Builders of assembly and packing machines carry workpieces round on a dial, from one station to the next. They need a flange-output cam indexer: a closed box that takes steady rotation from a geared motor and turns the dial in equal steps, holding it firmly between them. The dial lies on top, and the motor shaft runs level beneath it. Builders hang the motor on either side and often drive a position switch from the other, so both sides must offer a shaft end.

The unit runs indoors for two shifts a day, among dust and oil mist, with its output upward. It must not drip on the product. A fitter must be able to take up play after years of running and replace the parts that wear. Six hundred units a year are wanted.

| Need | Target or limit |
|---|---|
| Stations | 8, one step per input turn |
| Speed | up to 150 steps a minute |
| Rest at that speed | at least 0.08 s |
| Stop position | within ±30 arcseconds |
| Torque at the dial, friction and acceleration together | 250 N m |
| Load on the output | 6 kN downward; 4.5 kN sideways at the dial's seat |
| Size over all fittings | 390 mm along the input shaft, 370 mm across it, 270 mm high |
| Mass, filled | 75 kg |
| Dial (given) | 60 mm centring bore, six M12 screws on a 90 mm circle |
| Motor hub (given) | 30 mm bore, 70 mm long, 8 x 7 key to DIN 6885 |
| Machine frame (given) | four M12 bolts on 172 x 274 mm, below or above; or M8 screws in the sides (232 x 190 mm) or front (130 x 190 mm) |

## Design

**What the stop and the step demand**

Eight stations mean 45° a step. At 150 steps a minute one turn takes 0.4 s, so a 0.08 s rest needs 72° of it. I give the rest 90° (0.1 s) and the step 270° (0.3 s). A 180° step would rest longer, but peak acceleration would rise 2.25 times.

A modified sine curve peaks at 5.53 × 0.785 / 0.3² = 48 rad/s². A cycloidal curve would reach 55. At 48 rad/s² the 250 N m can drive at most 250 / 48 = 5.2 kg m², less what friction takes.

The stop is the hard target. With drive contact 63.5 mm from the output axis, 30 arcseconds is only 0.009 mm. Play must be removed, not just kept small.

**A rib that can be wedged**

The shafts cross at right angles, so the choice is between a cylindrical cam and a globoidal one that wraps round the turret. Both can carry a rib between two rollers. On the cylinder the rib has parallel flanks, and moving it closer tightens nothing. The globoidal rib between radial rollers is tapered: about 15 mm thick at the crest and 27 mm at the roller tips. Moving the cam toward the turret wedges it. I take the globoidal cam, with the shafts 110 mm apart.

Eight rollers, 30 mm in diameter and 16 mm long, stand round the turret. In dwell two of them grip the straight part of the rib, so no latch is needed. At mid-step the outer two bear while the middle one changes flanks and its spin reverses. Its groove is 0.4 mm wider than the roller there, so that it does not rub on both sides. The outer rollers then touch the cam up to 40.5 mm from its middle, which sets its width at 84 mm.

Output speed peaks at 0.293 of input speed. Close to mid-step the pressure angle reaches about 22° at the roller's middle and 29° at its tip. A 180° step would bring the tip to 39°.

**Forces in the mesh**

If one roller takes all the torque, it sees 250 / 0.0635 = 3.9 kN sideways, or 4.2 kN square to the flank at 22°. The stud bends under 4.2 kN × 10 mm = 42 N m. That is about 105 MPa at its 16 mm seat. If all of it reached the 13 mm root of the locking groove, it would be about 195 MPa.

Contact pressure on a flat flank is about 0.42 × √(4,200 × 206,000 / (15 × 15)) = 820 MPa, so the flank must be hard. Our shop cannot grind a globoidal flank after hardening. Carburising would distort the milled form, so the cam is 31CrMoV9, milled on five axes and nitrided to about 60 HRC. Its dwell flanks are lapped and the track is polished.

**Taking out the play**

Fixed bores with selected rollers are simpler. But an error of 0.02 mm in the shaft distance opens 0.02 × sin 22.5° = 0.008 mm a side, nearly the whole allowance. So each input bearing sits in a sleeve bored 0.5 mm off centre. Near the set position one degree of turn closes 0.003 mm a side, and the full throw takes up 0.19 mm.

The sleeves turn in plain bores and do not advance, so bearing preload and cam centring stay as set. A flange on the inside of the wall takes the 3.9 kN thrust at about 5 MPa. Two M10 screws at 5 kN each, 25° either side of level, press each sleeve against its bore with 9 kN.

**One casting, with the turret lowered from above**

The M12 holes on the 90 mm circle reach a radius of 51 mm, so a 120 mm flange leaves 9 mm outside them. The flange, the seal track and the turret are one 42CrMo4 shaft.

The turret measures 148 mm over its follower heads. A 90 x 140 mm upper bearing would not let it through, and would need a split housing or a separate bearing carrier. A 32924 bearing, 120 x 165 x 29 mm, lets turret and shaft drop in from the top. The lower bearing is a 32012.

With 4.5 kN sideways at the dial seat, 49.5 mm above the upper bearing's middle and with 139 mm between bearings, the upper one carries 4.5 × (1 + 49.5 / 139) = 6.1 kN. The contact angles shorten the working span and raise this to about 7 kN, but both bearings have static ratings over 100 kN.

Threaded retainers set preload and turret height, with 1 mm of travel each way. The lower one carries the 6 kN, and about 2 kN more that the upper bearing's taper adds under the sideways load. That is about 6 MPa of thread shear, with 8 mm engaged and half of that length taken as metal.

**Oil below, grease above**

The box holds 2.3 litres of oil, level with the middle of the sight glass, 100 mm above the base. The cam dips 50 mm into it. The upper bearing lies above the splash, so it runs in grease, kept in by a steel ring and fed from a nipple. Lip seals close the shafts, O-rings the threaded pieces and sleeves, and a gasket the rear cover.

**Making 600 a year**

The housing is sand-cast iron with cores. It needs draft, 4 mm fillets and raised pads for machining. Shafts, sleeves, retainers and rings are turned, and bearing seats are ground, with reliefs at the shoulders. The cover is laser-cut plate, thick enough for pipe threads. Bearings, seals, keys, nut, screws and oil fittings are bought in catalogue sizes. The followers are bought to order, since standard metric ones of 30 mm have 12 mm studs.

**Getting it together**

The 108 x 136 mm rear window decides the order.

1. The sleeves go in through it and outward into their bores.
2. The lower retainer, the finished turret and the upper retainer follow.
3. The cam enters by the window with its nut and tab washer, its dwell rib between two rollers.
4. The input shaft is pushed through from the right, and the nut is tightened through the window.
5. Warmed cones, cups, adjusting rings and input seals go on, and the cam is centred.
6. Both sleeves are turned alike until the play is gone, then clamped.
7. The output seal, cover and fittings close the box.

For service, the turret lifts out through the top once the cam is withdrawn, and each follower stud has an M6 thread to pull it by.

**Check against the brief**

- Stations and rest: met, 8 steps of 45° and 0.1 s at 150 a minute.
- Speed: to be tested for heat and noise.
- Stop within ±30 arcseconds: to be tested. The helical flanks keep their milled form, which is the price of not grinding them.
- 250 N m: not yet shown. The stud sums leave out preload and the groove's notch effect, so fatigue strength is to be worked out; flank and roller life are to be tested.
- 6 kN down and 4.5 kN sideways: met in static strength, by the sums above; bearing life is to be tested.
- Size: met, 350 x 331 x 241 mm over shaft ends, vent and spigot.
- Mass: met by estimate, about 65 kg with oil.
- Dial, hub and frame: met with a 60 mm spigot, six M12 holes, two 30 mm keyed ends and all the bolt patterns.
- Play and wearing parts: met for even wear, by the sleeves; uneven wear needs new followers, whose studs pull out.
- No drips, and dust and oil mist kept out: to be tested.
- 600 a year: open until the machining hours, above all for the cam, are worked out.

Some weak spots stay open. The front wall is only about 3.4 mm thick beside the upper thread's relief, so the recess in front of it must become shallower before release. Sleeves set 10° apart would skew the input shaft by 2.3 arcminutes; their spanner holes match, but the housing needs angle marks to read them against, which aren't in the model yet. A halt in mid-step can dent the rib. A jammed dial multiplies motor torque about 3.4 times at mid-step, so the user must limit that torque. I must ask the buyer for a torque limiter and a control that halts only in the rest; neither is agreed yet. The oil fittings suit only the output-up position.

design.py (build123d, millimetres) builds the pieces and their assembly, and ends with product, the parts list, where each made piece names the folder of its shop programs. Its other words: bodies: what moves as one, the first standing still; joins: how the copies of a body hold; joints: a tree, each at 0 in the pose drawn; followers: pushed along until they touch; order: each copy with the way it comes from, and how far; show: about six seconds of the product at work; stands: false if it is held, hung or bolted down; mounted: what a wall, door or bench holds; pushed: stays until it is moved on; carries: the load of its use; yearly: how many are made in a year; spec: the ratings, loads, sizes and flows of such a product; fills: oil, gas, sand, potting or vacuum in a vessel, not drawn. Part 1 of 2:

FILE: design.py
"""Flange-output roller gear cam indexer, size 110: 8 stations, 270 degrees of index, modified sine."""
from math import atan, atan2, copysign, cos, degrees, hypot, pi, radians, sin, tan

from build123d import *


# Housing: the output axis is z, the input axis runs along x
SIDE, FRONT, REAR, HEIGHT = 100, -98, 212, 220
CENTRES, AXIS_Z = 110, HEIGHT / 2
MIDDLE_Y = (FRONT + REAR) / 2
LUG, PAD_X, POCKET_X, POCKET_Y, POCKET_BEVEL = 38, 54, 67, -52, 17  # corner lugs, and the bolt pockets between them
WALL_RECESS, DECK_RECESS, FOOT_H, RECESS_SLOPE = 4.5, 5, 6, 30
SIDE_RECESS, CHANNEL, TRAY_Y, TRAY_R = (-45, 20), (97, 160), 166, 16  # where the recesses in sides and top lie along y
NOTCH_Y, NOTCH_R, BULGE_R = 167, 12, 73  # the rear pockets pass round the input bosses
DRAFT, POCKET_DRAFT, CAST_R, EDGE = 1, 1.5, 4, 1.5
PAST = 12  # cast hollows run on through the pads' machining stock
ROOM_R, ROOM_Z, ROOM_STEP_Y, CHAMBER_X, CHAMBER_Y = 84, (23, 200), 150, 57, 190
UPPER_BOSS_R, BOSS_R, BORE_DEPTH, NOTCH_X = 96, 58, 54, 72
WINDOW = (108, 136, 10)  # lets in the sleeves, the cam, and a hook spanner for its nut
MOUNT_D, MOUNT_GRID = 13, (172, 274)
PAD_THREAD, PAD_DEPTH, SIDE_GRID, FRONT_GRID = 8, 18, (232, 190), (130, 190)
G38, G34 = (16.66, 1.337), (26.44, 1.814)  # ISO 228 oil ports
DRAIN_X, DRAIN_DEPTH, DRAIN_L, WELL_HOLE = 96.5, 18, 10, 6  # a hole in line with the drain empties the lower bearing's well
NIPPLE_Y, NIPPLE_D, NIPPLE_L, NIPPLE_POCKET, GREASE_HOLE = 32, 6, 5.5, (18, 11), (5, 14)  # for the upper bearing

# Tapered roller bearings, ISO 355: bore, outside, width, width of the cup
UPPER_BEARING, LOWER_BEARING, INPUT_BEARING = (120, 165, 29, 23), (60, 95, 23, 17.5), (35, 62, 18, 14)
UPPER_CAGE, LOWER_CAGE, INPUT_CAGE = (154, 5), (85, 4), (54, 4)  # diameter and depth of the room for their cages
GREASE_RING_D, GREASE_RING_T = 163, 0.5  # keeps the grease in the upper bearing
# Lip seals, DIN 3760: shaft, seat, width
OUTPUT_SEAL, INPUT_SEAL = (120, 150, 12), (35, 50, 8)
SEAL_GRIP, SEAL_RIBS, TRACK_UNDER = 0.15, 24, 0.1  # the tracks are h11, so that the cones pass clear over them
TIGHT, SLIP, PILOT_PLAY, CHAMFER, BREAK = 0.02, 0.02, 0.08, 1, 0.5  # the cones' seats are m5

# Retainers and rings: a fine thread, then a pilot with an O-ring. Thread, pitch, bore
LARGE_PORT, SMALL_PORT, RING_PORT = (180, 2, UPPER_BEARING[1]), (100, 2, LOWER_BEARING[1]), (85, 1.5, INPUT_BEARING[1])
THREAD_L, PORT_DEPTH, PLUG_L, RELIEF_W, UNDERCUT = 12, 14, 24, 3, 0.25
O_RINGS = {"Large": 160, "Sleeve": 95, "Medium": 90, "Small": 57}
CORD, GROOVE_W, GROOVE_DEPTH, GROOVE_MID = 3, 4, 2.4, 6
# Grease and oil pass the retainers at any setting: a gallery round the bore (from, to, depth), holes in the upper one, slots in the lower
GALLERY, PASSAGE_AT, FEED_D, FEED_L, END_SLOT = (21, 27, 1.5), 25, 2, 7, (10, 2.5)
COLLAR_D, COLLAR_H, SEAL_LEDGE = 160, 8, 2
SUNK = 1
LOWER_FACE, SLEEVE_FACE = FOOT_H + SUNK, SIDE - SUNK
PIN_D, PIN_DEPTH, UPPER_PIN_R, RING_PIN_R, RING_PIN_ANGLES = 5, 5, 84.5, 32, (20, 110, 200, 290)
JACK_D, JACK_L, JACK_R, JACK_ANGLES = 5, 12, 36.5, (65, 245)  # the adjusting rings' set screws
LOCK_D, LOCK_L, LOCK_SEAT, LOCK_REACH, LOCK_EDGE, LOCK_ANGLE = 6, 10, 12, 40, 7, 20

# Eccentric sleeves: they turn in plain bores without advancing, and a flange bears the thrust on the inside of the wall.
# They stand as set, thin side up, with the rib touching both rollers; each degree further preloads a roller by 0.003
SLEEVE_D, SLEEVE_PIN_D, SLEEVE_PIN_R = 100, 4, 46.5
SLEEVE_PIN_ANGLES = (0, 180, 255)  # the spanner's pair is matched on both sides; the third hole marks the thick side
ECCENTRIC, SLEEVE_L, SLEEVE_FLANGE, SLEEVE_DISH, SLEEVE_O_RING, BACK_FACE_D, LEAD_IN = 0.5, 39, (108, 5), (70, 4), 31, 118, 2
# Two screws press each sleeve against the front of its bore; their tips bear in a shallow groove, below the fit
CLAMP_D, CLAMP_L, CLAMP_X, CLAMP_ANGLE, CLAMP_GROOVE, CLAMP_HOLE_L = 10, 20, 82, 25, (12, 0.5), 25

# Cam and followers
STATIONS, INDEX_PERIOD = 8, 270
STEP = 360 / STATIONS
CAM_D, CAM_W, CAM_BORE = 120, 84, 45
CREST_R, ROOT_R = 57.5, 75  # about the output axis
RIB_END, BLEND = 225, 20  # degrees of the cam; the flanks are nitrided, lapped in dwell and polished, not ground
EASE = 0.4  # at mid-step the outer two rollers bear, while the middle one changes flanks in a groove this much wider
ROLLER_D, ROLLER_W, WASHER_D, WASHER_T, STUD_D, STUD_L, STUD_HEAD = 30, 16, 22, 2, 16, 22, 1.5
TURRET_D, TURRET_DROP, STUD_SEAT, SPOT_D, STUD_HOLE_L = 110, 20, 53.5, 24, 25
STUD_TIGHT, PULL_THREAD = 0.03, (6, 10)  # the studs are pressed in, H7/r6, and drawn by a thread in the head
GRUB_D, GRUB_L, GRUB_TIP, GRUB_R, VEE, VEE_DEPTH, VEE_OFFSET = 8, 12, 2, 41, 2.5, 1.5, 0.5  # the cone point draws the stud onto its seat

# Output shaft, about the followers' plane: diameter, from, to
FLANGE_Z, SPIGOT_D, SPIGOT_H, SPIGOT_RELIEF = 231, 60, 10, (3, 0.5)
BOLT_CIRCLE, BOLTS, BOLT_D, BOLT_DEPTH = 90, 6, 12, 28
STEM_D, LEDGE_D, LEDGE_T = 70, 128, 8  # the bearings' shoulders
CENTRE_HOLE = 8
CENTRE_DEPTH = CENTRE_HOLE / 2 / tan(radians(30))
LOWER_SHOULDER = LOWER_FACE + PLUG_L + LOWER_BEARING[2] - AXIS_Z
UPPER_SEAT_END = HEIGHT - PLUG_L - AXIS_Z
UPPER_SHOULDER = UPPER_SEAT_END - UPPER_BEARING[2] - GREASE_RING_T
FLANGE = FLANGE_Z - AXIS_Z
OUTPUT_STEPS = [
    (LOWER_BEARING[0] + TIGHT, LOWER_SHOULDER - LOWER_BEARING[2], LOWER_SHOULDER),
    (STEM_D, LOWER_SHOULDER, -TURRET_DROP),
    (TURRET_D, -TURRET_DROP, UPPER_SHOULDER - LEDGE_T),
    (LEDGE_D, UPPER_SHOULDER - LEDGE_T, UPPER_SHOULDER),
    (UPPER_BEARING[0] + TIGHT, UPPER_SHOULDER, UPPER_SEAT_END),
    (OUTPUT_SEAL[0] - TRACK_UNDER, UPPER_SEAT_END, FLANGE),
    (SPIGOT_D, FLANGE, FLANGE + SPIGOT_H),
]
# Reliefs at the ground shoulders: diameter, from
OUTPUT_RELIEFS = [(LOWER_BEARING[0] - 2 * UNDERCUT, LOWER_SHOULDER - RELIEF_W), (UPPER_BEARING[0] - 2 * UNDERCUT, UPPER_SHOULDER)]

# Input shaft, about the cam's middle. Keys, DIN 6885, tight in P9 keyways: width, height, length, depth in the shaft, in the hub
END_D, END_FROM, END_TO = 30, 105, 175
POSE = 20
KEY_WAY = (0, -cos(radians(POSE)), sin(radians(POSE)))
ABUTMENT_D, CAM_STOP_D = 44, 54
END_KEY, CAM_KEY = (8, 7, 65, 4, 3.3), (14, 9, 56, 5.5, 3.8)
NUT_D, NUT_W, NUT_PITCH, NUT_RELIEF_D = 65, 10, 1.5, 42.7  # KM9
NUT_SLOT, TAB_WASHER, TABS, TAB_SLOT = (6, 2.5), (56, 69, 1.25), 13, (7, 19, 3)  # MB9, and the slot for its inner tab
INPUT_SHOULDER = SLEEVE_FACE - PLUG_L - INPUT_BEARING[2]
INPUT_SEAT_END, NUT_THREAD = SLEEVE_FACE - PLUG_L, (-INPUT_SHOULDER, -CAM_W / 2)
INPUT_STEPS = [
    (END_D, -END_TO, -END_FROM),
    (INPUT_SEAL[0] - TRACK_UNDER, -END_FROM, -INPUT_SEAT_END),
    (INPUT_BEARING[0] + TIGHT, -INPUT_SEAT_END, -INPUT_SHOULDER),
    (CAM_BORE, *NUT_THREAD),
    (CAM_BORE - SLIP, -CAM_W / 2, CAM_W / 2),
    (CAM_STOP_D, CAM_W / 2, CAM_W / 2 + NUT_W),
    (ABUTMENT_D, CAM_W / 2 + NUT_W, INPUT_SHOULDER),
    (INPUT_BEARING[0] + TIGHT, INPUT_SHOULDER, INPUT_SEAT_END),
    (INPUT_SEAL[0] - TRACK_UNDER, INPUT_SEAT_END, END_FROM),
    (END_D, END_FROM, END_TO),
]
INPUT_RELIEFS = [(NUT_RELIEF_D, NUT_THREAD[1]), *((INPUT_BEARING[0] - 2 * UNDERCUT, z) for z in (-INPUT_SHOULDER - RELIEF_W, INPUT_SHOULDER))]

# Rear cover
COVER, COVER_T, GASKET_T, GASKET_GAP = (142, 178, 9), 10, 1, 0.85
SCREW_D, SCREW_L, SCREW_HOLE, SCREW_DEPTH = 6, 20, 6.6, 15
COVER_SCREWS = [(x, y) for x in (-63, 63) for y in (-80, -27, 27, 80)] + [(0, -80), (0, 80)]
VENT_Y, GLASS_Y, VENT_SEAT, GLASS_SEAT, SEAT_DEPTH = 52, -10, 28, 38, 0.5  # placed for use with the output up

# Plates on the front wall: width, height, height of the middle, rivets
RATING_PLATE = (70, 45, 133, [(x, y) for x in (-31, 31) for y in (-19, 19)])
WARNING_PLATE = (46, 30, 171, [(-20, 0), (20, 0)])
PLATE_T, PLATE_R, RIVET_D, RIVET_RIDGES, RIVET_L, RIVET_HOLE, RIVET_DEPTH = 0.5, 2, 2, 2.15, 5, 2.2, 6

UP, DOWN = (Align.CENTER, Align.CENTER, Align.MIN), (Align.CENTER, Align.CENTER, Align.MAX)
TOP_FACE, UNDERSIDE = Plane((0, MIDDLE_Y, HEIGHT), (1, 0, 0), (0, 0, 1)), Plane((0, MIDDLE_Y, 0), (1, 0, 0), (0, 0, -1))
UPPER_PLACE, LOWER_PLACE = Pos(0, 0, HEIGHT), Location((0, 0, LOWER_FACE), (180, 0, 0))
FRONT_FACE = Plane((0, FRONT, AXIS_Z), (1, 0, 0), (0, -1, 0))
PLATE_WALL = FRONT_FACE.location * Location((0, AXIS_Z, -WALL_RECESS), (-DRAFT, 0, 0)) * Pos(0, -HEIGHT)
REAR_FACE = Plane((0, REAR, AXIS_Z), (-1, 0, 0), (0, 1, 0))
DRAIN = Plane((-DRAIN_X, 0, LOWER_FACE + PASSAGE_AT), z_dir=(-1, 0, 0))
WELL_HOLE_L = DRAIN_X - SMALL_PORT[2] / 2 + 1
NIPPLE = Plane((NIPPLE_POCKET[1] - SIDE, NIPPLE_Y, HEIGHT - PASSAGE_AT), z_dir=(-1, 0, 0))
SLEEVE_Z = AXIS_Z - ECCENTRIC
INPUT_AXIS = (CENTRES, AXIS_Z)
# Where the lock screws' brass tips bear on the retainers' threads, outside the O-rings
LOCKS = [Plane(Rot(0, 0, 180 - LOCK_ANGLE) * Pos(LARGE_PORT[0] / 2, 0, HEIGHT - LOCK_EDGE) * Plane.YZ.location),
         Plane((-SMALL_PORT[0] / 2, 0, FOOT_H + LOCK_EDGE), z_dir=(-1, 0, 0))]
CLAMPS = [Plane((x, CENTRES, SLEEVE_Z), z_dir=(0, cos(angle), sin(angle))).offset(SLEEVE_D / 2 - CLAMP_GROOVE[1])
          for x in (CLAMP_X, -CLAMP_X) for angle in (radians(CLAMP_ANGLE), -radians(CLAMP_ANGLE))]


def both_sides(x, y=CENTRES, z=AXIS_Z):
    """A place on each side of the housing, with its z outward and its y up."""
    return [Plane((way * x, y, z), (0, way, 0), (way, 0, 0)).location for way in (1, -1)]


def around(radius, angles=(0, 180)):
    return [(radius * cos(radians(angle)), radius * sin(radians(angle)), 0) for angle in angles]


def turned(*profile):
    with BuildPart() as piece:
        with BuildSketch(Plane.XZ):
            Polygon(*profile, align=None)
        revolve()
    return piece.part


def splay(body, plane, angle):
    """Drafts the walls of a prism, so that it widens from this plane on."""
    draft(body.faces().sort_by(Axis(plane.origin, plane.z_dir))[1:-1], plane, -angle)


def recess(face, width, length, depth, corner=2 * CAST_R):
    """A shallow cast recess in a face, with sloping sides and a rounded floor."""
    with BuildPart() as hollow:
        with BuildSketch(Plane.XY.offset(-depth)):
            RectangleRounded(width, length, corner)
        extrude(amount=depth + PAST)
        splay(hollow, Plane.XY, RECESS_SLOPE)
        fillet(hollow.edges().group_by(Axis.Z)[0], CAST_R)
    return face * hollow.part


def wall_recess(face, width):
    """A recess down a wall, drafted both ways from the parting."""
    with BuildPart() as hollow:
        with BuildSketch(Plane.XZ) as section, Locations(Location((0, PAST), 180)):
            Trapezoid(width + 2 * PAST * tan(radians(RECESS_SLOPE)), PAST + WALL_RECESS, 90 - RECESS_SLOPE, align=UP[1:])
            fillet(section.vertices(), CAST_R)
        extrude(amount=AXIS_Z + PAST)
        splay(hollow, Plane.XZ.offset(AXIS_Z), DRAFT)
        mirror(about=Plane.XZ)
    return face * hollow.part


def housing_hollows():
    """All that is cast below the machined pads."""
    pocket_wall, notch_wall = Plane.YZ.offset(POCKET_X), Plane.YZ.offset(NOTCH_X)
    with BuildPart() as front_pocket:
        with BuildSketch(pocket_wall), Locations((POCKET_Y, AXIS_Z)):
            Rectangle(POCKET_Y - FRONT + PAST, HEIGHT - 2 * LUG, align=(Align.MAX, Align.CENTER))
        extrude(amount=SIDE - POCKET_X + PAST)
        splay(front_pocket, pocket_wall, POCKET_DRAFT)
        chamfer(front_pocket.edges().group_by(Axis.X)[0].sort_by(Axis.Y)[-1], POCKET_BEVEL)
        fillet(front_pocket.edges(), CAST_R)
    with BuildPart() as rear_pocket:
        with BuildSketch(notch_wall) as notch:
            with Locations((NOTCH_Y, AXIS_Z)):
                Rectangle(REAR - NOTCH_Y + 2 * PAST, HEIGHT - 2 * LUG, align=(Align.MIN, Align.CENTER))
            with Locations((CENTRES, AXIS_Z)):
                Circle(BULGE_R, mode=Mode.SUBTRACT)
            fillet(notch.vertices().filter_by(lambda v: abs(v.Y - AXIS_Z) > 1), NOTCH_R)
        extrude(amount=SIDE - NOTCH_X + PAST)
        splay(rear_pocket, notch_wall, POCKET_DRAFT)
        fillet(rear_pocket.edges().group_by(Axis.X)[0], CAST_R)
    side = both_sides(SIDE, sum(SIDE_RECESS) / 2)[0]
    hollows = [front_pocket.part, rear_pocket.part, wall_recess(side, SIDE_RECESS[1] - SIDE_RECESS[0])]
    return [*hollows, *(hollow.mirror(Plane.YZ) for hollow in hollows),
            wall_recess(FRONT_FACE.location, 2 * PAD_X),
            recess(Pos(0, sum(CHANNEL) / 2, HEIGHT), 3 * SIDE, CHANNEL[1] - CHANNEL[0], DECK_RECESS),
            recess(UNDERSIDE, 2 * PAD_X, 2 * REAR, FOOT_H),
            recess(UNDERSIDE, 3 * SIDE, 2 * (MIDDLE_Y - SIDE_RECESS[0]), FOOT_H),
            recess(Pos(0, REAR, HEIGHT), 2 * PAD_X, 2 * (REAR - TRAY_Y), DECK_RECESS, TRAY_R)]


def housing_room():
    """The cored oil room with its bearing bosses and the rear window"""
    with BuildPart() as room:
        with BuildSketch(Plane.XY.offset(ROOM_Z[0])) as plan:
            Rectangle(2 * ROOM_R, ROOM_STEP_Y, align=UP[1:])
            Rectangle(2 * CHAMBER_X, CHAMBER_Y, align=UP[1:])
            fillet(plan.vertices().filter_by(lambda v: v.Y > 1), 2 * CAST_R)
            Circle(ROOM_R)
        extrude(amount=ROOM_Z[1] - ROOM_Z[0])
        with Locations((0, 0, HEIGHT - PLUG_L - UPPER_BEARING[3])):
            Cylinder(UPPER_BOSS_R, HEIGHT, align=UP, mode=Mode.SUBTRACT)
        with Locations((0, 0, LOWER_FACE + PLUG_L + LOWER_BEARING[3])):
            Cylinder(BOSS_R, HEIGHT, align=DOWN, mode=Mode.SUBTRACT)
        with BuildSketch(*both_sides(CHAMBER_X, CHAMBER_Y)):
            SlotCenterToCenter(2 * (CHAMBER_Y - CENTRES), 2 * BOSS_R)
        extrude(amount=SIDE, mode=Mode.SUBTRACT)
        fillet(room.edges(), CAST_R)
        with BuildSketch(REAR_FACE):
            RectangleRounded(*WINDOW)
        extrude(amount=REAR - CHAMBER_Y + 2 * CAST_R, both=True)
    return room.part


def port(size, depth, sunk=0, gallery=False):
    """The seat of a retainer or ring: chamfer, fine thread and its relief, lead-in for the O-ring, H7 bore."""
    with BuildPart() as seat:
        with BuildSketch(Plane.XZ):
            Polygon((0, -depth), *port_profile(size, depth, sunk), (0, sunk + CAST_R), align=None)
            for r, z0, z1 in port_grooves(size)[:1 + gallery]:
                Polygon((0, z0), (r, z0), (r, z1), (0, z1), align=None)
        revolve()
    return seat.part


def port_grooves(size):
    """Thread relief and gallery: radius, from, to."""
    thread, pitch, bore = size
    return [(thread / 2 + UNDERCUT, -PORT_DEPTH, 2 * pitch - PORT_DEPTH), (bore / 2 + GALLERY[2], -GALLERY[1], -GALLERY[0])]


def port_profile(size, depth, sunk=0):
    mouth, r = size[0] / 2, size[2] / 2
    return [(r, -depth), (r, -PORT_DEPTH - CHAMFER), (r + CHAMFER, -PORT_DEPTH), (mouth, -PORT_DEPTH),
            (mouth, sunk - CHAMFER), (mouth + CHAMFER, sunk), (mouth + CHAMFER, sunk + CAST_R)]


def drilled(d, depth, mouth=0):
    """A hole from z = 0 down, with a chamfered mouth."""
    with BuildPart() as hole:
        Cylinder(d / 2, depth, align=DOWN)
        if mouth:
            Cone(0, d / 2 + mouth, d / 2 + mouth, align=DOWN)
    return hole.part


def grid(faces, spacing):
    return [Location(face) * at for face in faces for at in GridLocations(*spacing, 2, 2).local_locations]


# A sleeve's seat, from the inside out: the face for its flange, lead-in for the O-ring, H7 bore, chamfer
SLEEVE_SEAT = [(BACK_FACE_D / 2, CHAMBER_X - SLEEVE_FACE - 1), (BACK_FACE_D / 2, -SLEEVE_L), (SLEEVE_D / 2 + CHAMFER, -SLEEVE_L),
               (SLEEVE_D / 2, LEAD_IN - SLEEVE_L), (SLEEVE_D / 2, SUNK - CHAMFER), (SLEEVE_D / 2 + CHAMFER, SUNK)]
MOUNT_HOLES = grid([TOP_FACE, UNDERSIDE], MOUNT_GRID)
PAD_HOLES = grid(both_sides(SIDE, MIDDLE_Y), SIDE_GRID) + grid([FRONT_FACE], FRONT_GRID)
COVER_HOLES = [REAR_FACE.location * Pos(at) for at in COVER_SCREWS]
RIVET_HOLES = [PLATE_WALL * Pos(x, z + y) for _, _, z, rivets in (RATING_PLATE, WARNING_PLATE) for x, y in rivets]


def make_housing():
    with BuildPart() as housing:
        for axis, mode in ((Axis.Z, Mode.ADD), (Axis.X, Mode.INTERSECT), (Axis.Y, Mode.INTERSECT)):
            with BuildPart(mode=mode) as block, Locations((0, MIDDLE_Y, AXIS_Z)):
                Box(2 * SIDE, REAR - FRONT, HEIGHT)
                chamfer(block.edges().filter_by(axis), EDGE)
        for hollow in [*housing_hollows(), housing_room()]:
            add(hollow, mode=Mode.SUBTRACT)
        with Locations(UPPER_PLACE):
            add(port(LARGE_PORT, BORE_DEPTH, gallery=True), mode=Mode.SUBTRACT)
        with Locations(LOWER_PLACE):
            add(port(SMALL_PORT, BORE_DEPTH, SUNK, gallery=True), mode=Mode.SUBTRACT)
        with Locations(*both_sides(SLEEVE_FACE, z=SLEEVE_Z)):
            add(turned((0, SLEEVE_SEAT[0][1]), *SLEEVE_SEAT, (0, SUNK)), mode=Mode.SUBTRACT)
        for places, hole in (
            (MOUNT_HOLES, drilled(MOUNT_D, LUG + 1, CHAMFER)),
            (PAD_HOLES, drilled(PAD_THREAD, PAD_DEPTH, CHAMFER)),
            (COVER_HOLES, drilled(SCREW_D, SCREW_DEPTH)),
            (RIVET_HOLES, drilled(RIVET_D, RIVET_DEPTH)),
            ([DRAIN], drilled(G38[0], DRAIN_DEPTH)),
            ([DRAIN], drilled(WELL_HOLE, WELL_HOLE_L)),
            ([NIPPLE.offset(NIPPLE_POCKET[1])], drilled(*NIPPLE_POCKET)),
            ([NIPPLE], drilled(NIPPLE_D, NIPPLE_L + 2)),
            ([NIPPLE], drilled(*GREASE_HOLE)),
            ([clamp.offset(CLAMP_HOLE_L) for clamp in CLAMPS], drilled(CLAMP_D, CLAMP_HOLE_L)),
            ([lock.offset(LOCK_SEAT) for lock in LOCKS], drilled(LOCK_D, LOCK_SEAT + 1)),
            ([lock.offset(LOCK_SEAT + LOCK_REACH) for lock in LOCKS], drilled(SCREW_HOLE, LOCK_REACH)),
        ):
            with Locations(*places):
                add(hole, mode=Mode.SUBTRACT)
    return housing.part


def motion(turn):
    """Modified sine: the output's angle and speed ratio, with the cam turned so far from mid-dwell."""
    t = min(max((abs(turn) - 180) / INDEX_PERIOD + 0.5, 0), 1)
    u = pi * min(t, 1 - t)
    if u < pi / 8:
        rise, speed = u - sin(4 * u) / 4, 1 - cos(4 * u)
    else:
        rise, speed = 2 + u - 9 / 4 * sin((pi + 4 * u) / 3), 1 - 3 * cos((pi + 4 * u) / 3)
    angle = STEP * rise / (4 + pi)
    return copysign(angle if t < 0.5 else STEP - angle, turn), speed * pi / (4 + pi) * STEP / INDEX_PERIOD


def flank(at, reach, side):
    """Radius and height at which a roller, so far from the output axis, touches the rib in the cam's section at this angle."""
    turn = at
    for _ in range(12):
        leaving = (abs(turn) - 180) / BLEND - side * copysign(0.5, at)
        roller = ROLLER_D / 2 + EASE * sin(pi / 2 * min(max(leaving, 0), 1)) ** 2
        angle, ratio = motion(turn)
        arm = radians(angle + side * STEP / 2)
        pressure = atan(reach * ratio / (CENTRES - reach * cos(arm)))
        across, ahead = side * roller * cos(pressure), side * roller * sin(pressure)
        out = CENTRES - reach * cos(arm) - across * sin(arm)
        turn = at - degrees(atan2(ahead, out))
    return hypot(out, ahead), reach * sin(arm) - across * cos(arm)


def waisted_drum(waist_r):
    with BuildPart() as drum:
        with BuildSketch(Plane.XZ):
            Rectangle(CAM_D / 2, CAM_W, align=(Align.MIN, Align.CENTER))
            with Locations((CENTRES, 0)):
                Circle(waist_r, mode=Mode.SUBTRACT)
        revolve()
    return drum.part


def make_cam():
    """The dwell and the keyway face +x."""
    with BuildPart() as cam:
        for at in range(-RIB_END, RIB_END + 1, 5):
            low, high = ([flank(at, STUD_SEAT + (ROOT_R - STUD_SEAT + 1) * k / 4, side) for k in range(5)] for side in (-1, 1))
            with BuildSketch(Plane.XZ.rotated((0, 0, at))):
                with BuildLine():
                    add([Edge.make_spline(points, parameters=list(range(5))) for points in (low, high)])
                    Line(low[0], high[0])
                    Polyline(low[-1], (CAM_BORE / 2, (low[-1][1] + high[-1][1]) / 2), high[-1])
                make_face()
        loft()
        add(waisted_drum(CREST_R), mode=Mode.INTERSECT)
        add(waisted_drum(ROOT_R))
        flanks = cam.faces().filter_by(GeomType.BSPLINE)
        chamfer(flanks.edges().filter_by(lambda edge: all(hypot(v.X, v.Y) > CENTRES - CREST_R for v in edge.vertices())), BREAK)
        Hole(CAM_BORE / 2)
        chamfer(cam.edges(Select.LAST).filter_by(GeomType.CIRCLE), CHAMFER)
        Box(CAM_BORE / 2 + CAM_KEY[4], CAM_KEY[0], CAM_W, align=(Align.MIN, Align.CENTER, Align.CENTER), mode=Mode.SUBTRACT)
    return cam.part


def shaft_profile(steps, edge=CHAMFER):
    """Radius and height along a stepped shaft, with a chamfer on each end and shoulder."""
    sizes, points = [0, *(step[0] for step in steps), 0], []
    for below, (d, z0, z1), above in zip(sizes, steps, sizes[2:]):
        points += [(d / 2 - edge, z0), (d / 2, z0 + edge)] if d - below > 2 * edge else [(d / 2, z0)]
        points += [(d / 2, z1 - edge), (d / 2 - edge, z1)] if d - above > 2 * edge else [(d / 2, z1)]
    return list(dict.fromkeys(points))


def centred_shaft(steps, reliefs):
    bottom, top = steps[0][1], steps[-1][2]
    with BuildPart() as shaft:
        with BuildSketch(Plane.XZ):
            Polygon((0, bottom + CENTRE_DEPTH), (CENTRE_HOLE / 2, bottom), *shaft_profile(steps), (CENTRE_HOLE / 2, top), (0, top - CENTRE_DEPTH), align=None)
            with Locations(*[(d / 2, z) for d, z in reliefs]):
                Rectangle(RELIEF_W, RELIEF_W, align=Align.MIN, mode=Mode.SUBTRACT)
        revolve()
    return shaft.part


ARMS = [Rot(0, 0, 90 + STEP * (k - 0.5)) for k in range(STATIONS)]
STUD_PLACES = [arm * Plane.YZ.offset(STUD_SEAT).location for arm in ARMS]
GRUB_HOLES = [arm * Location((GRUB_R, 0, -TURRET_DROP), (180, 0, 0)) for arm in ARMS]


def make_output_shaft():
    with BuildPart() as shaft:
        add(centred_shaft(OUTPUT_STEPS, OUTPUT_RELIEFS))
        with BuildSketch(Plane.XY.offset(FLANGE)):
            Circle(SPIGOT_D / 2 + SPIGOT_RELIEF[0])
            Circle(SPIGOT_D / 2, mode=Mode.SUBTRACT)
        extrude(amount=-SPIGOT_RELIEF[1], mode=Mode.SUBTRACT)
        with Locations((0, 0, FLANGE)), PolarLocations(BOLT_CIRCLE / 2, BOLTS):
            add(drilled(BOLT_D, BOLT_DEPTH, BREAK), mode=Mode.SUBTRACT)
        with Locations(*STUD_PLACES):
            Cylinder(SPOT_D / 2, WASHER_T, align=UP, mode=Mode.SUBTRACT)
            add(drilled(STUD_D, STUD_HOLE_L), mode=Mode.SUBTRACT)
        with Locations(*GRUB_HOLES):
            add(drilled(GRUB_D, TURRET_DROP), mode=Mode.SUBTRACT)
    return shaft.part


def make_input_shaft():
    """Both ends are keyed shafts of 30, DIN 6885. The keyways face the output at mid-dwell."""
    with BuildPart() as shaft:
        add(centred_shaft(INPUT_STEPS, INPUT_RELIEFS))
        with BuildSketch(Plane.YZ.offset(CAM_BORE / 2 - TAB_SLOT[2])), Locations((0, NUT_THREAD[0])):
            SlotOverall(2 * TAB_SLOT[1], TAB_SLOT[0], rotation=90)
        with BuildSketch(Plane.YZ.offset(END_D / 2 - END_KEY[3])), Locations((0, END_TO), (0, -END_TO)):
            SlotOverall(2 * END_KEY[2], END_KEY[0], rotation=90)
        with BuildSketch(Plane.YZ.offset(CAM_BORE / 2 - CAM_KEY[3])):
            SlotOverall(CAM_KEY[2], CAM_KEY[0], rotation=90)
        extrude(amount=CAM_KEY[1], mode=Mode.SUBTRACT)
    return shaft.part


def plug_profile(thread, pitch, bore):
    """The outside of a retainer or ring, from its inner end up to its face at z = 0."""
    r, pilot, lead = thread / 2, (bore - PILOT_PLAY) / 2, 0.75 * pitch
    return [(bore / 2 - BREAK, -PLUG_L), (pilot, BREAK - PLUG_L), (pilot, -THREAD_L), (r - lead, -THREAD_L), (r, lead - THREAD_L), (r, -BREAK), (r - BREAK, 0)]


def plug(size, *inside):
    """A threaded plug with its O-ring groove; inside runs from the face round to the inner end."""
    with BuildPart() as body:
        with BuildSketch(Plane.XZ):
            Polygon(*plug_profile(*size), *inside, align=None)
            with Locations((size[2] / 2, GROOVE_MID - PLUG_L)):
                Rectangle(2 * GROOVE_DEPTH, GROOVE_W, mode=Mode.SUBTRACT)
        revolve()
    return body.part


def dished(d, depth, length):
    return [(0, 0), (0, depth - length), (d / 2, depth - length), (d / 2, -length)]


def seal_seat(seal, top, cage):
    r, floor = seal[1] / 2, top - seal[2]
    return [(r + BREAK, top), (r, top - 2 * BREAK), (r, floor), (r - SEAL_LEDGE, floor), (r - SEAL_LEDGE, cage[1] - PLUG_L), *dished(*cage, PLUG_L)[2:]]


COLLAR = [(COLLAR_D / 2, 0), (COLLAR_D / 2, COLLAR_H - CHAMFER), (COLLAR_D / 2 - CHAMFER, COLLAR_H)]
FEED_HOLES = [Plane((0, 0, FEED_D - PLUG_L), z_dir=way).offset(LARGE_PORT[2] / 2) for way in around(1, range(0, 360, 90))]


def make_upper_retainer():
    with BuildPart() as retainer:
        add(plug(LARGE_PORT, *COLLAR, *seal_seat(OUTPUT_SEAL, COLLAR_H, UPPER_CAGE)))
        with Locations(*FEED_HOLES):
            add(drilled(FEED_D, FEED_L), mode=Mode.SUBTRACT)
        with PolarLocations(UPPER_PIN_R, 2):
            add(drilled(PIN_D, PIN_DEPTH, BREAK), mode=Mode.SUBTRACT)
    return retainer.part


def make_lower_retainer():
    with BuildPart() as retainer:
        add(plug(SMALL_PORT, *dished(*LOWER_CAGE, PLUG_L)))
        with Locations((0, 0, -PLUG_L)), PolarLocations(0, 2, angular_range=180):
            Box(SMALL_PORT[0], *END_SLOT, align=UP, mode=Mode.SUBTRACT)
        with PolarLocations(RING_PIN_R, 2):
            add(drilled(PIN_D, PIN_DEPTH, BREAK), mode=Mode.SUBTRACT)
    return retainer.part


SLEEVE_STEPS = [(SLEEVE_FLANGE[0], -SLEEVE_L - SLEEVE_FLANGE[1], -SLEEVE_L), (SLEEVE_D - SLIP, -SLEEVE_L, 0)]
# Middle, width and depth of its grooves: relief at the flange, O-ring, clamp screws
SLEEVE_GROOVES = [(RELIEF_W / 2 - SLEEVE_L, RELIEF_W, UNDERCUT), (-SLEEVE_O_RING, GROOVE_W, GROOVE_DEPTH), (CLAMP_X - SLEEVE_FACE, *CLAMP_GROOVE)]


def make_eccentric_sleeve():
    with BuildPart() as sleeve:
        with BuildSketch(Plane.XZ):
            Polygon(*shaft_profile(SLEEVE_STEPS, BREAK), *dished(*SLEEVE_DISH, SLEEVE_L + SLEEVE_FLANGE[1]), align=None)
            for z, width, depth in SLEEVE_GROOVES:
                with Locations((SLEEVE_D / 2, z)):
                    Rectangle(2 * depth, width, mode=Mode.SUBTRACT)
        revolve()
        with Locations((0, ECCENTRIC)):
            add(port(RING_PORT, BORE_DEPTH), mode=Mode.SUBTRACT)
        with Locations(*around(SLEEVE_PIN_R, SLEEVE_PIN_ANGLES)):
            add(drilled(SLEEVE_PIN_D, PIN_DEPTH), mode=Mode.SUBTRACT)
    return sleeve.part


def make_adjusting_ring():
    with BuildPart() as ring:
        add(plug(RING_PORT, *seal_seat(INPUT_SEAL, 0, INPUT_CAGE)))
        with Locations(*around(RING_PIN_R, RING_PIN_ANGLES)):
            add(drilled(PIN_D, PIN_DEPTH, BREAK), mode=Mode.SUBTRACT)
        # Two set screws jack against the sleeve's shoulder and lock the thread
        with Locations(*around(JACK_R, JACK_ANGLES)):
            add(drilled(JACK_D, THREAD_L, BREAK), mode=Mode.SUBTRACT)
    return ring.part


def make_rear_cover():
    with BuildPart() as cover:
        with BuildSketch():
            RectangleRounded(*COVER)
        extrude(amount=COVER_T)
        for places, d in ((COVER_SCREWS, SCREW_HOLE), ([(0, VENT_Y)], G38[0]), ([(0, GLASS_Y)], G34[0])):
            with Locations(*places):
                Hole(d / 2)
        for y, d in ((VENT_Y, VENT_SEAT), (GLASS_Y, GLASS_SEAT)):
            with Locations((0, y, COVER_T)):
                Hole(d / 2, SEAT_DEPTH)
    return cover.part


def make_cover_gasket():
    with BuildPart() as gasket:
        with BuildSketch():
            RectangleRounded(*COVER)
            RectangleRounded(*WINDOW, mode=Mode.SUBTRACT)
            with Locations(*COVER_SCREWS):
                Circle(SCREW_HOLE / 2, mode=Mode.SUBTRACT)
        extrude(amount=GASKET_T)
    return gasket.part


def plate(width, height, _, rivets):
    with BuildPart() as sign:
        with BuildSketch():
            RectangleRounded(width, height, PLATE_R)
            with Locations(*rivets):
                Circle(RIVET_HOLE / 2, mode=Mode.SUBTRACT)
        extrude(amount=PLATE_T)
    return sign.part


def make_rating_plate():
    return plate(*RATING_PLATE)


def make_warning_plate():
    return plate(*WARNING_PLATE)


def make_bearing(bore, outside, width, cup_width):
    """Cone with its rollers, and cup. The cup's back is at z = 0, the cone's at -width."""
    r, wide = bore / 2, outside / 2 - 2.5
    narrow = wide - cup_width / 4
    cone = turned((r + 1, -width), (r + 5, -width), (r + 5, 2 - width), (wide - 1, 3 - width), (wide, -cup_width), (narrow + 0.5, -2), (r + 3, -2), (r + 3, 0), (r, 0), (r, 1 - width))
    return cone, turned((wide, -cup_width), (outside / 2, -cup_width), (outside / 2, 0), (narrow, 0))


def make_grease_ring():
    """Clamped under the upper cone; its rim runs on the cup's face."""
    inner, outer, rim = UPPER_BEARING[0] / 2 + 0.1, GREASE_RING_D / 2, GREASE_RING_T + UPPER_BEARING[2] - UPPER_BEARING[3]
    return turned((inner, 0), (outer, 0), (outer, rim), (outer - GREASE_RING_T, rim), (outer - GREASE_RING_T, GREASE_RING_T), (inner, GREASE_RING_T))


def make_follower():
    """Headed stud with its washer, V-groove and pulling thread, and the roller on its needles."""
    r, top, vee = (STUD_D + STUD_TIGHT) / 2, WASHER_T + ROLLER_W, GRUB_R + VEE_OFFSET - STUD_SEAT
    head, floor, pull = top + STUD_HEAD, VEE - VEE_DEPTH, PULL_THREAD[0] / 2
    stud = turned((0, -STUD_L), (r - BREAK, -STUD_L), (r, CHAMFER - STUD_L), (r, vee - VEE), (r - VEE_DEPTH, vee - floor), (r - VEE_DEPTH, vee + floor), (r, vee + VEE),
                  (r, 0), (WASHER_D / 2, 0), (WASHER_D / 2, WASHER_T), (r, WASHER_T), (r, top), (WASHER_D / 2, top), (WASHER_D / 2, head),
                  (pull, head), (pull, head - PULL_THREAD[1]), (0, head - PULL_THREAD[1]))
    with BuildPart() as roller:
        with Locations((0, 0, WASHER_T + ROLLER_W / 2)):
            Cylinder(ROLLER_D / 2, ROLLER_W - 0.1)
        chamfer(roller.edges().filter_by(GeomType.CIRCLE), BREAK)
        Hole(r + SLIP)
    return stud, roller.part


def socketed(body, across_flats, depth):
    with BuildPart() as screw:
        add(body)
        with BuildSketch():
            RegularPolygon(across_flats / 2, 6, major_radius=False)
        extrude(amount=depth, both=True, mode=Mode.SUBTRACT)
    return screw.part


def make_set_screw(d, length, tip=None):
    r, flat = d / 2, (tip or d - 1.2) / 2
    return socketed(turned((0, -length), (flat, -length), (r, r - flat - length), (r, 0), (0, 0)), int(d) / 2, 0.4 * length)


def make_cover_screw():
    body = turned((0, -SCREW_L - 6), (SCREW_D / 2, -SCREW_L - 6), (SCREW_D / 2, -6), (5, -6), (5, -BREAK), (5 - BREAK, 0), (0, 0))
    with BuildPart() as screw, Locations((0, 0, 6)):
        add(socketed(body, 5, 3.3))
    return screw.part


def make_seal(shaft, seat, width, ribs=0):
    """A rubber-cased lip seal, with its closed face at z = 0."""
    r, case = shaft / 2, seat / 2 + SEAL_GRIP
    with BuildPart() as seal:
        add(turned((r + 1, 0), (r - SEAL_GRIP, -1), (r - SEAL_GRIP, 2 - width), (r + 2.5, 2 - width), (r + 2.5, -3), (case - 2, -3), (case - 2, -width), (case, -width), (case, -BREAK), (case - BREAK, 0)))
        with BuildSketch():
            Circle(case - 3)
            Circle(r + 3, mode=Mode.SUBTRACT)
            if ribs:
                with PolarLocations(case - 5, ribs):
                    Rectangle(7, 2.5, mode=Mode.SUBTRACT)
        extrude(amount=-BREAK, mode=Mode.SUBTRACT)
    return seal.part


def make_o_ring(bore):
    with BuildPart() as ring:
        Torus((bore + CORD) / 2, CORD / 2)
    return ring.part


def make_key(width, height, length, square_end=False):
    with BuildPart() as key:
        with BuildSketch(Plane.YZ):
            SlotOverall(length - 0.2, width + TIGHT, rotation=90)
            if square_end:
                Rectangle(width + TIGHT, length / 2, align=UP[1:])
        extrude(amount=height)
        chamfer(key.edges().group_by(Axis.X)[-1], BREAK / 2)
    return key.part


def make_locknut():
    with BuildPart() as nut:
        Cylinder(NUT_D / 2, NUT_W, align=DOWN)
        chamfer(nut.edges().group_by(Axis.Z)[0], 2)
        Hole(CAM_BORE / 2)
        with PolarLocations(NUT_D / 2, 4):
            Box(2 * NUT_SLOT[1], NUT_SLOT[0], NUT_W, align=DOWN, mode=Mode.SUBTRACT)
    return nut.part


def make_tab_washer():
    """The inner tab lies in the shaft's slot, and one outer tab is bent into a slot of the nut."""
    (ring, tips, thickness), tab, bend = TAB_WASHER, NUT_SLOT[0] - 0.2, NUT_D / 2 - NUT_SLOT[1]
    with BuildPart() as washer:
        with BuildSketch():
            Circle(ring / 2)
            with PolarLocations(ring / 2, TABS - 1, 360 / TABS, 360 - 360 / TABS):
                Rectangle(tips - ring, tab)
            Circle(CAM_BORE / 2 + 0.1, mode=Mode.SUBTRACT)
            with Locations((bend, 0)):
                Rectangle((NUT_D - CAM_BORE) / 2, tab, align=(Align.MAX, Align.CENTER))
        extrude(amount=-thickness)
        with Locations((bend + thickness / 2, 0)):
            Box(thickness, tab, tips / 2 - bend, align=DOWN)
    return washer.part


def make_grease_nipple():
    with BuildPart() as nipple:
        add(turned((0, -NIPPLE_L), (NIPPLE_D / 2, -NIPPLE_L), (NIPPLE_D / 2, 3), (2.2, 6), (3.25, 7.5), (3.25, 8.2), (2, 10), (0, 10)))
        with BuildSketch():
            RegularPolygon(3.5, 6, major_radius=False)
        extrude(amount=3)
        Hole(1)
    return nipple.part


def make_oil_fitting(thread, across_flats, vent):
    """A hexagon plug with a vent cap, or with a window."""
    with BuildPart() as fitting:
        with BuildSketch():
            RegularPolygon(across_flats / 2, 6, major_radius=False)
        extrude(amount=7)
        Cylinder(thread / 2, COVER_T, align=DOWN)
        with Locations((0, 0, 7)):
            Cylinder(0.4 * thread, 8 if vent else 3, mode=Mode.ADD if vent else Mode.SUBTRACT)
        with Locations((0, 0, 3.5)):
            Cylinder(0.3 * thread, 2 * COVER_T, align=DOWN, mode=Mode.SUBTRACT)
            if vent:
                Cylinder(1, across_flats, rotation=(90, 0, 0), align=DOWN, mode=Mode.SUBTRACT)
    return fitting.part


def make_drive_rivet():
    with BuildPart() as rivet:
        Cylinder(0.9 * RIVET_D, 1.3, align=UP)
        fillet(rivet.edges().sort_by(Axis.Z)[-1], 1.2)
        Cylinder(RIVET_RIDGES / 2, RIVET_L, align=DOWN)
    return rivet.part

if __name__ == "__main__":
    turret, inner_end, groove = Pos(0, 0, AXIS_Z), Pos(0, 0, -PLUG_L), Pos(0, 0, GROOVE_MID - PLUG_L)
    cam_place = Plane((0, *INPUT_AXIS), KEY_WAY, (1, 0, 0)).location
    sleeves = both_sides(SLEEVE_FACE, z=SLEEVE_Z)
    rings = both_sides(SLEEVE_FACE, *INPUT_AXIS)
    on_cover = Pos(0, 0, GASKET_GAP + COVER_T)
    grub_sunk = TURRET_DROP - (STUD_D + STUD_TIGHT) / 2 + VEE - VEE_OFFSET - GRUB_TIP / 2 - GRUB_L
    upper_cone, upper_cup = make_bearing(*UPPER_BEARING)
    lower_cone, lower_cup = make_bearing(*LOWER_BEARING)
    input_cone, input_cup = make_bearing(*INPUT_BEARING)
    stud, roller = make_follower()
    sleeve, ring, input_seal = make_eccentric_sleeve(), make_adjusting_ring(), make_seal(*INPUT_SEAL)
    grub, jack, lock = make_set_screw(GRUB_D, GRUB_L, GRUB_TIP), make_set_screw(JACK_D, JACK_L), make_set_screw(LOCK_D, LOCK_L)
    large_o, sleeve_o, medium_o, small_o = map(make_o_ring, O_RINGS.values())
    screw, rivet, clamp, end_key = make_cover_screw(), make_drive_rivet(), make_set_screw(CLAMP_D, CLAMP_L), make_key(*END_KEY[:3], square_end=True)
    assembly = Compound(children=[
        Location() * make_housing(),  # Housing-1
        turret * make_output_shaft(),  # Output shaft-1
        *[turret * place * stud for place in STUD_PLACES],  # Follower stud
        *[turret * place * roller for place in STUD_PLACES],  # Follower roller
        *[turret * place * Pos(0, 0, -grub_sunk) * grub for place in GRUB_HOLES],  # Follower set screw
        turret * Pos(0, 0, UPPER_SHOULDER) * make_grease_ring(),  # Grease ring-1
        UPPER_PLACE * inner_end * upper_cone,  # Upper bearing cone-1
        UPPER_PLACE * inner_end * upper_cup,  # Upper bearing cup-1
        LOWER_PLACE * inner_end * lower_cone,  # Lower bearing cone-1
        LOWER_PLACE * inner_end * lower_cup,  # Lower bearing cup-1
        UPPER_PLACE * make_upper_retainer(),  # Upper retainer-1
        LOWER_PLACE * make_lower_retainer(),  # Lower retainer-1
        UPPER_PLACE * Pos(0, 0, COLLAR_H) * make_seal(*OUTPUT_SEAL, SEAL_RIBS),  # Output seal-1
        UPPER_PLACE * groove * large_o,  # Large O-ring-1
        *[place * Pos(0, 0, -SLEEVE_O_RING) * sleeve_o for place in sleeves],  # Sleeve O-ring
        LOWER_PLACE * groove * medium_o,  # Medium O-ring-1
        *[place * groove * small_o for place in rings],  # Small O-ring
        cam_place * make_cam(),  # Cam-1
        cam_place * make_input_shaft(),  # Input shaft-1
        cam_place * Pos(CAM_BORE / 2 - CAM_KEY[3], 0, 0) * make_key(*CAM_KEY[:3]),  # Cam key-1
        *[cam_place * Rot(turn, 0, 0) * Pos(END_D / 2 - END_KEY[3], 0, END_TO - END_KEY[2] / 2) * end_key for turn in (0, 180)],  # Drive key
        cam_place * Pos(0, 0, -CAM_W / 2) * make_tab_washer(),  # Tab washer-1
        cam_place * Pos(0, 0, -CAM_W / 2 - TAB_WASHER[2]) * make_locknut(),  # Locknut-1
        *[place * sleeve for place in sleeves],  # Eccentric sleeve
        *[place * inner_end * input_cone for place in rings],  # Input bearing cone
        *[place * inner_end * input_cup for place in rings],  # Input bearing cup
        *[place * ring for place in rings],  # Adjusting ring
        *[place * input_seal for place in rings],  # Input seal
        *[place * Pos(at) * Pos(0, 0, JACK_L - PORT_DEPTH) * jack for place in rings for at in around(JACK_R, JACK_ANGLES)],  # Ring set screw
        *[place.offset(LOCK_L).location * lock for place in LOCKS],  # Lock screw
        *[place.offset(CLAMP_L).location * clamp for place in CLAMPS],  # Sleeve set screw
        REAR_FACE.location * make_cover_gasket(),  # Cover gasket-1
        REAR_FACE.offset(GASKET_GAP).location * make_rear_cover(),  # Rear cover-1
        *[place * on_cover * screw for place in COVER_HOLES],  # Cover screw
        REAR_FACE.location * on_cover * Pos(0, VENT_Y, -SEAT_DEPTH) * make_oil_fitting(G38[0], 22, vent=True),  # Vent plug-1
        REAR_FACE.location * on_cover * Pos(0, GLASS_Y, -SEAT_DEPTH) * make_oil_fitting(G34[0], 32, vent=False),  # Sight glass-1
        DRAIN.location * make_set_screw(G38[0], DRAIN_L),  # Drain plug-1
        NIPPLE.location * make_grease_nipple(),  # Grease nipple-1
        PLATE_WALL * Pos(0, RATING_PLATE[2]) * make_rating_plate(),  # Rating plate-1
        PLATE_WALL * Pos(0, WARNING_PLATE[2]) * make_warning_plate(),  # Warning plate-1
        *[place * Pos(0, 0, PLATE_T) * rivet for place in RIVET_HOLES],  # Drive rivet
    ])


def copies(name, count):
    return [f"{name}-{k + 1}" for k in range(count)]


def put(way, travel, *names):
    return {"put": list(names), "from": list(way), "travel": travel}


def with_o_ring(piece, o_ring, way):
    """The O-ring goes on over the end that enters first."""
    return {"group": piece, "steps": [{"put": [piece]}, put([-v for v in way], 40, o_ring)]}


def thread(male, d, pitch, place, length):
    return {"male": male, "d": d, "pitch": pitch, "from": list(place.position), "to": list((place * Pos(0, 0, -length)).position)}


def made(folder, material, finish, **more):
    return {"folder": folder, "material": material, "finish": finish, **more}


def bought(name, material="steel", finish="steel", **more):
    return {"bought": name, "material": material, "finish": finish, **more}


ABOVE, BELOW, RIGHT, LEFT, BEHIND, BEFORE = (0, 0, 1), (0, 0, -1), (1, 0, 0), (-1, 0, 0), (0, 1, 0), (0, -1, 0)
RADIALS = {k + 1: list(Plane(place).z_dir) for k, place in enumerate(STUD_PLACES)}
GOLDEN, BLACK = "#c9a234 oiled steel", "blackened steel"  # bare steel carries a golden rust-preventive film

product = {
    "name": "Flange output cam indexer",
    "yearly": 600,
    "pieces": {
        # Only the cast faces are painted; the machined pads are bare and oiled
        "Housing": made("housing", "cast iron", "grey paint", threads=[
            thread(False, *size[:2], place, PORT_DEPTH - 2 * size[1]) for size, place in ((LARGE_PORT, UPPER_PLACE), (SMALL_PORT, LOWER_PLACE))]),
        "Output shaft": made("output_shaft", "alloy steel 42CrMo4", GOLDEN),
        "Input shaft": made("input_shaft", "alloy steel 42CrMo4", GOLDEN, threads=[thread(True, CAM_BORE, NUT_PITCH, Pos(0, 0, NUT_THREAD[1]), NUT_THREAD[1] - NUT_THREAD[0])]),
        "Cam": made("cam", "nitriding steel 31CrMoV9", "steel"),
        "Upper retainer": made("upper_retainer", "steel C45", BLACK, threads=[thread(True, *LARGE_PORT[:2], Pos(), THREAD_L)]),
        "Lower retainer": made("lower_retainer", "steel C45", BLACK, threads=[thread(True, *SMALL_PORT[:2], Pos(), THREAD_L)]),
        "Eccentric sleeve": made("eccentric_sleeve", "steel C45", BLACK, threads=[thread(False, *RING_PORT[:2], Pos(0, ECCENTRIC), PORT_DEPTH - RELIEF_W)]),
        "Adjusting ring": made("adjusting_ring", "steel C45", BLACK, threads=[thread(True, *RING_PORT[:2], Pos(), THREAD_L)]),
        "Rear cover": made("rear_cover", "mild steel S235", "grey paint"),
        "Cover gasket": made("cover_gasket", "rubber NBR", "black rubber"),
        "Rating plate": made("rating_plate", "aluminium 5052-H32", "white paint"),
        "Warning plate": made("warning_plate", "aluminium 5052-H32", "aluminium"),
        **{f"Follower {part}": bought("needle cam follower 30 x 16, grooved stud 16 r6 with M6 pulling thread") for part in ("stud", "roller")},
        # The upper bearing and the output seal lie above the splash, and run in lithium grease
        "Grease ring": bought("pressed-steel grease-retaining ring, type AV, for bearing 32924"),
        "Grease nipple": bought("grease nipple DIN 71412 A M6x1", threads=[thread(True, NIPPLE_D, 1, Pos(), NIPPLE_L)]),
        **{f"Upper bearing {part}": bought("tapered roller bearing 32924, 120 x 165 x 29") for part in ("cone", "cup")},
        **{f"Lower bearing {part}": bought("tapered roller bearing 32012, 60 x 95 x 23") for part in ("cone", "cup")},
        **{f"Input bearing {part}": bought("tapered roller bearing 32007, 35 x 62 x 18") for part in ("cone", "cup")},
        "Output seal": bought("lip seal TC 120 x 150 x 12 NBR", "rubber NBR", "black rubber"),
        "Input seal": bought("lip seal TC 35 x 50 x 8 NBR", "rubber NBR", "black rubber"),
        **{f"{size} O-ring": bought(f"ORING {bore}x{CORD}", "rubber NBR", "black rubber") for size, bore in O_RINGS.items()},
        "Cam key": bought("parallel key DIN 6885 A 14 x 9 x 56"),
        "Drive key": bought("parallel key DIN 6885 AB 8 x 7 x 65", finish=GOLDEN),
        "Tab washer": bought("tab washer DIN 5406 MB9"),
        "Locknut": bought("slotted nut DIN 981 KM9, M45x1.5", threads=[thread(False, CAM_BORE, NUT_PITCH, Pos(), NUT_W)]),
        # Set, lock and cover screws go in with thread locker
        "Follower set screw": bought("cone-point set screw ISO 4027 M8x12", finish=BLACK, threads=[thread(True, GRUB_D, 1.25, Pos(), GRUB_L - (GRUB_D - GRUB_TIP) / 2)]),
        "Ring set screw": {"bought": f"ISO4026 M{JACK_D}x{JACK_L}", "finish": BLACK},
        "Sleeve set screw": {"bought": f"ISO4026 M{CLAMP_D}x{CLAMP_L}", "finish": BLACK},  # tightened to 10 N m
        "Lock screw": bought(f"brass-tipped set screw M{LOCK_D}x{LOCK_L}", finish=BLACK, threads=[thread(True, LOCK_D, 1, Pos(), LOCK_L)]),
        "Cover screw": {"bought": f"ISO4762 M{SCREW_D}x{SCREW_L}", "finish": BLACK},
        "Vent plug": bought("vented oil fill plug G3/8 with splash baffle and seal", "brass", "brass", threads=[thread(True, *G38, Pos(), COVER_T)]),
        "Sight glass": bought("oil sight glass G3/4 with seal", "brass", "brass", threads=[thread(True, *G34, Pos(), COVER_T)]),
        # The drain plug's thread tapers 1 in 16 and takes sealant; it is drawn parallel
        "Drain plug": bought("magnetic socket pipe plug DIN 906 R3/8", threads=[thread(True, *G38, Pos(), DRAIN_L)]),
        "Drive rivet": bought("round-head grooved pin ISO 8746 2 x 5"),
    },
